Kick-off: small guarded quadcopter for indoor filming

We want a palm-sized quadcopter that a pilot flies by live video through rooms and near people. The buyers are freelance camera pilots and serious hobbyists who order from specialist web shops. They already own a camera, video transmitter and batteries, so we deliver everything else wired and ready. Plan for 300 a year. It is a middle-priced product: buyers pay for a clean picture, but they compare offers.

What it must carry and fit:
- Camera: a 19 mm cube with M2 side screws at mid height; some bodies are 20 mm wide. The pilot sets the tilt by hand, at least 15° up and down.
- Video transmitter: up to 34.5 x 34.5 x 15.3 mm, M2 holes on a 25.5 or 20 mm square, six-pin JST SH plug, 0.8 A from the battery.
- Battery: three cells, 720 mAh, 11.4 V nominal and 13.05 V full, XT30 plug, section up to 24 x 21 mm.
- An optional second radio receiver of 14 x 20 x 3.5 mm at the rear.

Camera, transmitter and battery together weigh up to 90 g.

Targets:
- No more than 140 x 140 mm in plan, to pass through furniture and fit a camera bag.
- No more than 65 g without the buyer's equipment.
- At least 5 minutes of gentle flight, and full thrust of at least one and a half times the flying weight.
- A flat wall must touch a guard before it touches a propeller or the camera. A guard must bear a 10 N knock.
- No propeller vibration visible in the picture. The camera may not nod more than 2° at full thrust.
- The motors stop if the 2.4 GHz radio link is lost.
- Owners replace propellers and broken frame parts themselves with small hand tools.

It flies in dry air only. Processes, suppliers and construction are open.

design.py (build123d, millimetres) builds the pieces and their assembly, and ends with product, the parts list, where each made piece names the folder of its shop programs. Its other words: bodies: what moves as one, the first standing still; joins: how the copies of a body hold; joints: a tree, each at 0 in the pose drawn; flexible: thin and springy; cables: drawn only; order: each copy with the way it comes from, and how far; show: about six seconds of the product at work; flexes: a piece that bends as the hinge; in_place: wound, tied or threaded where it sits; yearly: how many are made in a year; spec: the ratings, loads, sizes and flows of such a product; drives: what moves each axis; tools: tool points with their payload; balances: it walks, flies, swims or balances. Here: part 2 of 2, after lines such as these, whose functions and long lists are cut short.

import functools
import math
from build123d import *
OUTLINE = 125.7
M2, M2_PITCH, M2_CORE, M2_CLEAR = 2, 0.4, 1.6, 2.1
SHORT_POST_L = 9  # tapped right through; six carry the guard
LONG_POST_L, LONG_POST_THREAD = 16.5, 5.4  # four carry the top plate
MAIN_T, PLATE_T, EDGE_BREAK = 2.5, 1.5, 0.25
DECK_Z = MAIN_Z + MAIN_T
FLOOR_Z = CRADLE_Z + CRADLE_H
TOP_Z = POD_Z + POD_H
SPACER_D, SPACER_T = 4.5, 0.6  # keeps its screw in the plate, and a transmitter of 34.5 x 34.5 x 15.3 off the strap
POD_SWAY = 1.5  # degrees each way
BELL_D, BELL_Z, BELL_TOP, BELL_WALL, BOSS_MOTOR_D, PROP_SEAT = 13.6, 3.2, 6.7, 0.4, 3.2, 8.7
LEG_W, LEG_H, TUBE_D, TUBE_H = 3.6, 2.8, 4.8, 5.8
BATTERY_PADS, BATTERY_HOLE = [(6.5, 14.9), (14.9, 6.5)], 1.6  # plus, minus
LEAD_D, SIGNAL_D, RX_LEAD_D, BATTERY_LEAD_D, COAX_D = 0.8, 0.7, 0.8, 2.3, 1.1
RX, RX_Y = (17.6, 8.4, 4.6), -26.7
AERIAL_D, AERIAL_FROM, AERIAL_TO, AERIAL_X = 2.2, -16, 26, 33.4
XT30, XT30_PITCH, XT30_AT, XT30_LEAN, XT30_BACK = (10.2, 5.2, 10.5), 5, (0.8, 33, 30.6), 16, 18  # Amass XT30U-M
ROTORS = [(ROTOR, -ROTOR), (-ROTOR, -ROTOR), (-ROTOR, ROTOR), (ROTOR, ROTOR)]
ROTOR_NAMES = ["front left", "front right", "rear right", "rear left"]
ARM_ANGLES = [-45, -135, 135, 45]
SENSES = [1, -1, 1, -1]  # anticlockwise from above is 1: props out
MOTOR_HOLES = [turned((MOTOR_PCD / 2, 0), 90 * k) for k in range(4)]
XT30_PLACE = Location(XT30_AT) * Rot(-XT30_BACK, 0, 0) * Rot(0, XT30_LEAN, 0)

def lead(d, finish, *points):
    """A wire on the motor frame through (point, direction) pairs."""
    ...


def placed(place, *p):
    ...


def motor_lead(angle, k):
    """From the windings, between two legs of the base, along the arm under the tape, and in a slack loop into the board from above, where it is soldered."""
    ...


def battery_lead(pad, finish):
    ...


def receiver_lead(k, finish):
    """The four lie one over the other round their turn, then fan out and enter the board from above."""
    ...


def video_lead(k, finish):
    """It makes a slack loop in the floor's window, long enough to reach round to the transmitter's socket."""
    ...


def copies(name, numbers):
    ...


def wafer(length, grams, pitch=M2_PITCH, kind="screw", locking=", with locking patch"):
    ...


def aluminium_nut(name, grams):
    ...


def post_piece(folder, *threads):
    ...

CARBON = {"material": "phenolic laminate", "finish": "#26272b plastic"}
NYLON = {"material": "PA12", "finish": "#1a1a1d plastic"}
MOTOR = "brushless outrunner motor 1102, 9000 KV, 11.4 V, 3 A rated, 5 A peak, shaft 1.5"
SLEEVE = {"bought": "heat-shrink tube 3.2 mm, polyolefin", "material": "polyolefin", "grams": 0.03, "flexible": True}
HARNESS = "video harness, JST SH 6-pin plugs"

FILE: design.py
FIXED_PARTS = ["Motor base", "Motor stator", "Motor windings", "Motor bearing"]
TURNING_PARTS = ["Motor bell", "Motor magnets", "Motor shaft", "Motor collar"]
PROPS = ["Propeller CCW-1", "Propeller CW-1", "Propeller CCW-2", "Propeller CW-2"]
STRAP_TAPES, SLEEVES = ["Pile tape-1", "Hook tape-1", "Strap tab-1"], ["Plus sleeve-1", "Minus sleeve-1"]
VOLTS, VIDEO_AMPS = 11.4, 0.8
TORQUE_PER_AMP, RATED_AMPS, PEAK_AMPS, LOADED_RPM = 0.00106, 3, 5, 60000
FROM_ABOVE, FROM_UNDER = {"from": [0, 0, 1], "travel": 20}, {"from": [0, 0, -1], "travel": 15}


def spin(turns):
    return {f"{name} rotor": 360 * turns * sense for name, sense in zip(ROTOR_NAMES, SENSES)}


product = {
    "name": "Cinematic whoop FPV quadcopter",
    "yearly": 300,
    "pieces": {
        "Main plate": {"folder": "main_plate", **CARBON},
        "Guard plate": {"folder": "guard_plate", **CARBON},
        "Top plate": {"folder": "top_plate", **CARBON},
        "Pod floor": {"folder": "pod_floor", **CARBON},
        "Short post": post_piece("short_post", (0, SHORT_POST_L)),
        "Long post": post_piece("long_post", (0, LONG_POST_THREAD), (LONG_POST_L, LONG_POST_L - LONG_POST_THREAD)),
        "Pod cradle": {"folder": "pod_cradle", "material": "rubber EPDM", "finish": "black rubber"},  # a hard grade, 90 Shore A: softer ones let the loaded pod sag
        "Cradle bush": {"folder": "cradle_bush", "material": "aluminium 6061-T6", "finish": "black anodised"},
        "Left cheek": {"folder": "left_cheek", **NYLON},
        "Right cheek": {"folder": "right_cheek", **NYLON},
        "Rear tray": {"folder": "rear_tray", **NYLON},
        "Battery strap": {"folder": "battery_strap", "material": "fabric", "finish": "black fabric"},  # thin stretch webbing
        "Pile tape": {"bought": "sew-on hook-and-loop tape 10 mm, low profile, loop side", "material": "fabric", "finish": "black fabric", "grams": 0.12, "flexible": True},
        "Hook tape": {"bought": "sew-on hook-and-loop tape 10 mm, low profile, hook side", "material": "fabric", "finish": "black fabric", "grams": 0.07, "flexible": True},
        "Strap tab": {"bought": "woven binding tape 10 mm", "material": "fabric", "finish": "black fabric", "grams": 0.06, "flexible": True},
        "Strap loop": {"bought": "welded rectangular ring for 10 mm webbing, wire 1.4", "material": "stainless steel 304", "finish": "stainless steel", "grams": 0.38},
        "Propeller CCW": {"bought": "three-blade whoop propeller 45 mm, bore 1.5, anticlockwise", "material": "PC", "finish": "clear", "grams": 0.36},
        "Propeller CW": {"bought": "three-blade whoop propeller 45 mm, bore 1.5, clockwise", "material": "PC", "finish": "clear", "grams": 0.36},
        "Control board": {"folder": "control_board", "material": "FR4", "finish": "#15171a plastic"},
        "Motor base": {"bought": MOTOR, "material": "aluminium 7075", "finish": "black anodised", "grams": 0.45,
                       "threads": [{"male": False, "d": M2, "pitch": M2_PITCH, "from": [*p, 0], "to": [*p, LEG_H]} for p in MOTOR_HOLES]},
        "Motor stator": {"bought": MOTOR, "material": "silicon steel", "finish": "#33403a paint", "grams": 0.5},
        "Motor windings": {"bought": MOTOR, "material": "copper", "finish": "copper", "grams": 0.45},
        "Motor bearing": {"bought": MOTOR, "material": "steel", "finish": "steel", "grams": 0.13},
        "Motor bell": {"bought": MOTOR, "material": "aluminium and steel", "finish": "#37343a paint", "grams": 0.6},
        "Motor magnets": {"bought": MOTOR, "material": "neodymium", "finish": "#55565a paint", "grams": 0.45},
        "Motor shaft": {"bought": MOTOR, "material": "steel", "finish": "steel", "grams": 0.19},
        "Motor collar": {"bought": MOTOR, "material": "brass", "finish": "brass", "grams": 0.014},
        "Motor screw": wafer(5, 0.18),
        "Frame screw": wafer(6, 0.2),
        "Cradle screw": wafer(8, 0.24),
        "Board screw": {**wafer(12, 0.12, kind="aluminium screw"), "material": "aluminium", "finish": "black anodised"},
        "Transmitter screw": wafer(4, 0.16),
        "Transmitter spacer": {"bought": "threaded retaining washer M2, 4.5 x 0.6", "material": "steel", "finish": "blackened steel", "grams": 0.06,
                               "threads": [{"male": False, "d": M2, "pitch": M2_PITCH, "from": [0, 0, 0], "to": [0, 0, -SPACER_T]}]},
        "Tray screw": wafer(7, 0.22, -M2_PITCH, "thread-forming screw", ""),
        "Board nut": aluminium_nut("aluminium hexagon nut M2", 0.05),
        "Lock nut": aluminium_nut("aluminium lock nut M2 with nylon ring", 0.06),
        "Board grommet": {"bought": "silicone damping grommet M2, for a 3 mm hole", "material": "silicone", "finish": "black rubber", "grams": 0.05},
        "Capacitor": {"bought": "electrolytic capacitor 220 uF 25 V, low ESR", "material": "aluminium", "finish": "black plastic", "grams": 0.5},
        "Capacitor pad": {"bought": "double-sided foam tape 1 mm", "material": "foam", "finish": "black rubber", "grams": 0.005},
        "Battery plug": {"bought": "XT30U-M battery plug, 15 A, 30 A peak", "material": "nylon and brass", "finish": "#f5b800 plastic", "grams": 0.8},
        "Plus sleeve": {**SLEEVE, "finish": "#8c1218 plastic"},
        "Minus sleeve": {**SLEEVE, "finish": "black rubber"},
        "Video socket": {"bought": "JST SH 6-pin socket BM06B-SRSS-TB", "material": "nylon", "finish": "#e6e0d0 plastic", "grams": 0.1},
        "Video plug": {"bought": HARNESS, "material": "nylon", "finish": "#e6e0d0 plastic", "grams": 0.1},
        "Receiver": {"bought": "ExpressLRS 2.4 GHz receiver module in heat-shrink, 5 V 0.3 W", "material": "plastic", "finish": "#1c1d22 plastic", "grams": 0.9},
        "Receiver tie": {"bought": "miniature cable tie, nylon", "material": "pa66", "finish": "#1c1d22 plastic", "grams": 0.12, "flexible": True},
        "Aerial": {"bought": "2.4 GHz sleeve dipole aerial in heat-shrink", "material": "plastic", "finish": "#1c1d22 plastic", "grams": 0.4},
        "Aerial tape": {"bought": "cloth tape 7 mm", "material": "fabric", "finish": "black fabric", "grams": 0.03, "flexible": True},
        "Lead wrap": {"bought": "cloth tape 19 mm", "material": "fabric", "finish": "black fabric", "grams": 0.04, "flexible": True},
        "Warning label": {"bought": "self-adhesive polyester label, black on yellow: 'Keep fingers and faces away. Unplug battery before touching.'", "material": "plastic",
                          "finish": "#f5b800 plastic", "grams": 0.02, "flexible": True},
    },
    "bodies": {
        "frame": ["Main plate-1"],
        "pod": ["Pod floor-1", "Top plate-1", "Left cheek-1", "Right cheek-1", "Battery strap-1", "Strap loop-1", *STRAP_TAPES, "Video plug-2",
                *copies("Long post", range(1, 5)), *copies("Cradle bush", range(5, 9)), *copies("Frame screw", range(9, 13)), *copies("Cradle screw", range(5, 9)),
                *copies("Transmitter screw", range(1, 5)), *copies("Transmitter spacer", range(1, 5))],
        **{f"{name} rotor": [*(f"{part}-{k + 1}" for part in TURNING_PARTS), PROPS[k]] for k, name in enumerate(ROTOR_NAMES)},
    },
    "joins": [
        *[[prop, f"Motor shaft-{k + 1}", "press"] for k, prop in enumerate(PROPS)],
        *[[wrap, "Main plate-1", "glue"] for wrap in copies("Lead wrap", range(1, 5))],  # the tapes' own adhesive
        ["Capacitor-1", "Control board-1", "solder"],
        ["Capacitor pad-1", "Capacitor-1", "glue"], ["Capacitor pad-1", "Main plate-1", "glue"],
        ["Video socket-1", "Control board-1", "solder"],
        ["Video plug-1", "Video socket-1", "press"],
        ["Video plug-2", "Pod floor-1", "rests"],
        ["Receiver tie-1", "Receiver-1", "tie"], ["Receiver tie-1", "Main plate-1", "tie"],
        *[[sleeve, "Battery plug-1", "press"] for sleeve in SLEEVES],  # shrunk on
        *[[bush, "Pod cradle-1", "press"] for bush in copies("Cradle bush", range(1, 9))],
        ["Long post-1", "Left cheek-1", "press"], ["Long post-2", "Right cheek-1", "press"],
        ["Battery strap-1", "Strap loop-1", "tie"],  # the strap's eye, laid round the bar and box-stitched to itself
        *[[tape, "Battery strap-1", "sew"] for tape in STRAP_TAPES],
        ["Battery strap-1", "Top plate-1", "tie"],  # round the spine, through both slots, and closed on itself
        ["Aerial tape-1", "Aerial-1", "glue"], ["Aerial tape-1", "Main plate-1", "glue"],
        *[[label, "Guard plate-1", "glue"] for label in copies("Warning label", (1, 2))],  # self-adhesive
    ],
    "joints": [  # the camera's tilt is set by the side screws of the buyer's camera, in the cheeks' pivot holes
        *[{"name": f"{name} rotor", "type": "hinge", "on": "frame", "moves": f"{name} rotor", "at": [*p, DECK_Z + BELL_Z], "axis": [0, 0, 1]} for name, p in zip(ROTOR_NAMES, ROTORS)],
        # The cradle gives a little every way; pitch is its softest, 0.6 degrees under the loaded pod and 1.5 at full thrust
        {"name": "pod suspension", "type": "hinge", "on": "frame", "moves": "pod", "at": [0, 0, FLOOR_Z - 1], "axis": [1, 0, 0], "range": [-POD_SWAY, POD_SWAY], "flexes": "Pod cradle-1"},
    ],
    "drives": [{"joint": f"{name} rotor", "by": [f"Motor windings-{k + 1}", f"Motor bell-{k + 1}"], "rated": TORQUE_PER_AMP * RATED_AMPS, "peak": TORQUE_PER_AMP * PEAK_AMPS,
                "speed": 6 * LOADED_RPM} for k, name in enumerate(ROTOR_NAMES)],
    "tools": [{"on": "Top plate-1", "at": [0, 0, TOP_Z + PLATE_T], "payload_kg": 0.09}],  # battery and video unit
    "balances": True,
    # Rails: VBAT, 11.4 V (13.05 V full), 7 A mean and 21 A peak, from the three-cell pack through the XT30 plug and two 18 AWG leads;
    #        5 V, 0.5 A, from the board's step-down converter; 3.3 V, 0.2 A, from its regulator.
    # Motors: each on its own processor and three half bridges (a gate driver and two 12 A N transistors each, switched in turn at 48 kHz, so that they also brake),
    #         by three 28 AWG PTFE leads, 3 A rated and 5 A peak; cooled by its propeller's wash; no holding brake, no encoder.
    #         The duty is capped at 9 V on the motor (6.7 V of back EMF and 5 A in 0.45 ohm), whatever the pack's charge. A rotor that is blocked gives no back EMF:
    #         its processor shuts the bridges, and tries again at a quarter duty, 7 A. Over 21 A at the shunt the flight controller takes the throttle back.
    # Gyro, voltage and current sensing: on the board. Receiver: 5 V and UART 1 by four wires; its aerial by a coaxial lead.
    # Video transmitter: VBAT, 0.8 A, and UART 2 by the six-wire harness. Stop: disarming or loss of the link shuts all bridges; pulling the plug isolates.
    # There is no fuse, as usual in aircraft of this kind: the board watches the pack's voltage and current, and warns the pilot.
    "cables": [
        *[motor_lead(angle, k) for angle in ARM_ANGLES for k in (-1, 0, 1)],
        battery_lead(BATTERY_PADS[0], "#c8141e plastic"), battery_lead(BATTERY_PADS[1], "black rubber"),
        *[receiver_lead(k, finish) for k, finish in enumerate(["#c8141e plastic", "white plastic", "#e0c010 plastic", "black rubber"])],
        lead(COAX_D, "black rubber", ((RX[0] / 2, RX_Y, DECK_Z + 2.4), (1, 0, 0)), ((24, -24.5, DECK_Z + 2.4), (1, 0.3, 0)), ((AERIAL_X, AERIAL_FROM, DECK_Z + AERIAL_D / 2), (0, 1, 0))),
        *[video_lead(k, finish) for k, finish in enumerate(["#c8141e plastic", "black rubber", "white plastic", "grey plastic", "#6b3a1e plastic", "#e0c010 plastic"])],
    ],
    "order": [
        {"put": ["Main plate-1"]},
        {"put": copies("Board screw", range(1, 5)), **FROM_UNDER},
        {"put": copies("Board nut", range(1, 5)), **FROM_ABOVE},
        *[{"put": [f"{part}-{n}" for part in FIXED_PARTS + TURNING_PARTS] + [f"Motor bearing-{n + 4}"], **FROM_ABOVE} for n in range(1, 5)],
        {"put": copies("Motor screw", range(1, 17)), **FROM_UNDER},
        {"group": "electronics", "steps": [
            {"put": ["Control board-1"]},
            {"put": ["Video socket-1"], **FROM_ABOVE},
            {"put": ["Capacitor-1"], **FROM_UNDER},
            {"put": copies("Board grommet", range(1, 5)), **FROM_ABOVE}]},
        {"put": ["Capacitor pad-1"], **FROM_ABOVE},
        {"put": ["@electronics"], **FROM_ABOVE},
        {"put": copies("Lock nut", range(1, 5)), **FROM_ABOVE},
        {"put": copies("Lead wrap", range(1, 5)), **FROM_ABOVE},
        {"put": ["Receiver-1"], **FROM_ABOVE},
        {"put": ["Receiver tie-1"], "in_place": "tied"},
        {"put": ["Aerial-1"], **FROM_ABOVE},
        {"put": ["Aerial tape-1"], "in_place": "wound"},
        {"put": ["Video plug-1"], **FROM_ABOVE},
        {"put": copies("Short post", range(1, 7)), **FROM_ABOVE},
        {"put": copies("Frame screw", range(1, 7)), **FROM_UNDER},
        {"group": "guard", "steps": [
            {"put": ["Guard plate-1"]},
            {"put": copies("Warning label", (1, 2)), **FROM_ABOVE},
            {"put": ["Rear tray-1"], **FROM_UNDER},
            {"put": copies("Tray screw", (1, 2)), **FROM_ABOVE}]},
        {"put": ["@guard"], **FROM_ABOVE},
        {"put": copies("Frame screw", (7, 8)), **FROM_ABOVE},
        {"group": "left cheek", "steps": [{"put": ["Left cheek-1"]}, {"put": ["Long post-1"], **FROM_ABOVE}]},
        {"group": "right cheek", "steps": [{"put": ["Right cheek-1"]}, {"put": ["Long post-2"], **FROM_ABOVE}]},
        {"group": "pod base", "steps": [
            {"put": ["Pod cradle-1"]},
            {"put": copies("Cradle bush", range(1, 5)), **FROM_ABOVE},
            {"put": copies("Cradle bush", range(5, 9)), **FROM_UNDER},
            {"put": ["Pod floor-1"], **FROM_ABOVE},
            *[step for n, post in enumerate(["@left cheek", "@right cheek", "Long post-3", "Long post-4"], 5)
              for step in ({"put": [post], **FROM_ABOVE}, {"put": [f"Cradle screw-{n}"], **FROM_UNDER})]]},
        {"put": ["@pod base"], **FROM_ABOVE},
        {"put": copies("Cradle screw", range(1, 5)), **FROM_ABOVE},
        {"put": ["Video plug-2"], **FROM_ABOVE},  # the harness's free end, drawn up through guard and floor
        {"group": "deck", "steps": [
            {"put": ["Top plate-1"]},
            {"put": copies("Transmitter screw", range(1, 5)), **FROM_ABOVE},
            {"put": copies("Transmitter spacer", range(1, 5)), **FROM_UNDER}]},
        {"put": ["@deck"], **FROM_ABOVE},
        {"put": copies("Frame screw", range(9, 13)), **FROM_ABOVE},
        {"put": ["Strap loop-1"], **FROM_ABOVE},
        *[{"put": [band], "in_place": "threaded"} for band in ["Battery strap-1", *STRAP_TAPES]],  # sewn flat beforehand, and threaded as one
        {"group": "plug", "steps": [{"put": ["Battery plug-1"]}, {"put": SLEEVES, "from": list(Vector(XT30_AT) - Vector(placed(XT30_PLACE, 0, 0, 1))), "travel": 10}]},
        {"put": ["@plug"], **FROM_ABOVE},  # soldered to the board with the capacitor; its leads bend aside for guard and pod
        {"put": PROPS, **FROM_ABOVE},
    ],
    "show": [
        {"move": spin(1), "seconds": 1.5},
        {"move": {**spin(5), "pod suspension": POD_SWAY}, "seconds": 1.5, "steady": True},
        {"move": {**spin(11), "pod suspension": -POD_SWAY}, "seconds": 1.5, "steady": True},
        {"move": {**spin(15), "pod suspension": 0}, "seconds": 1.5, "steady": True},
    ],
    "spec": {"size": [OUTLINE, OUTLINE, None], "grams": 54, "volts": VOLTS,
             "loads": [{"on": "Top plate-1", "newtons": 2, "way": [0, 0, -1], "at": [0, 0, TOP_Z + PLATE_T]}]},  # battery and video unit at full thrust
}
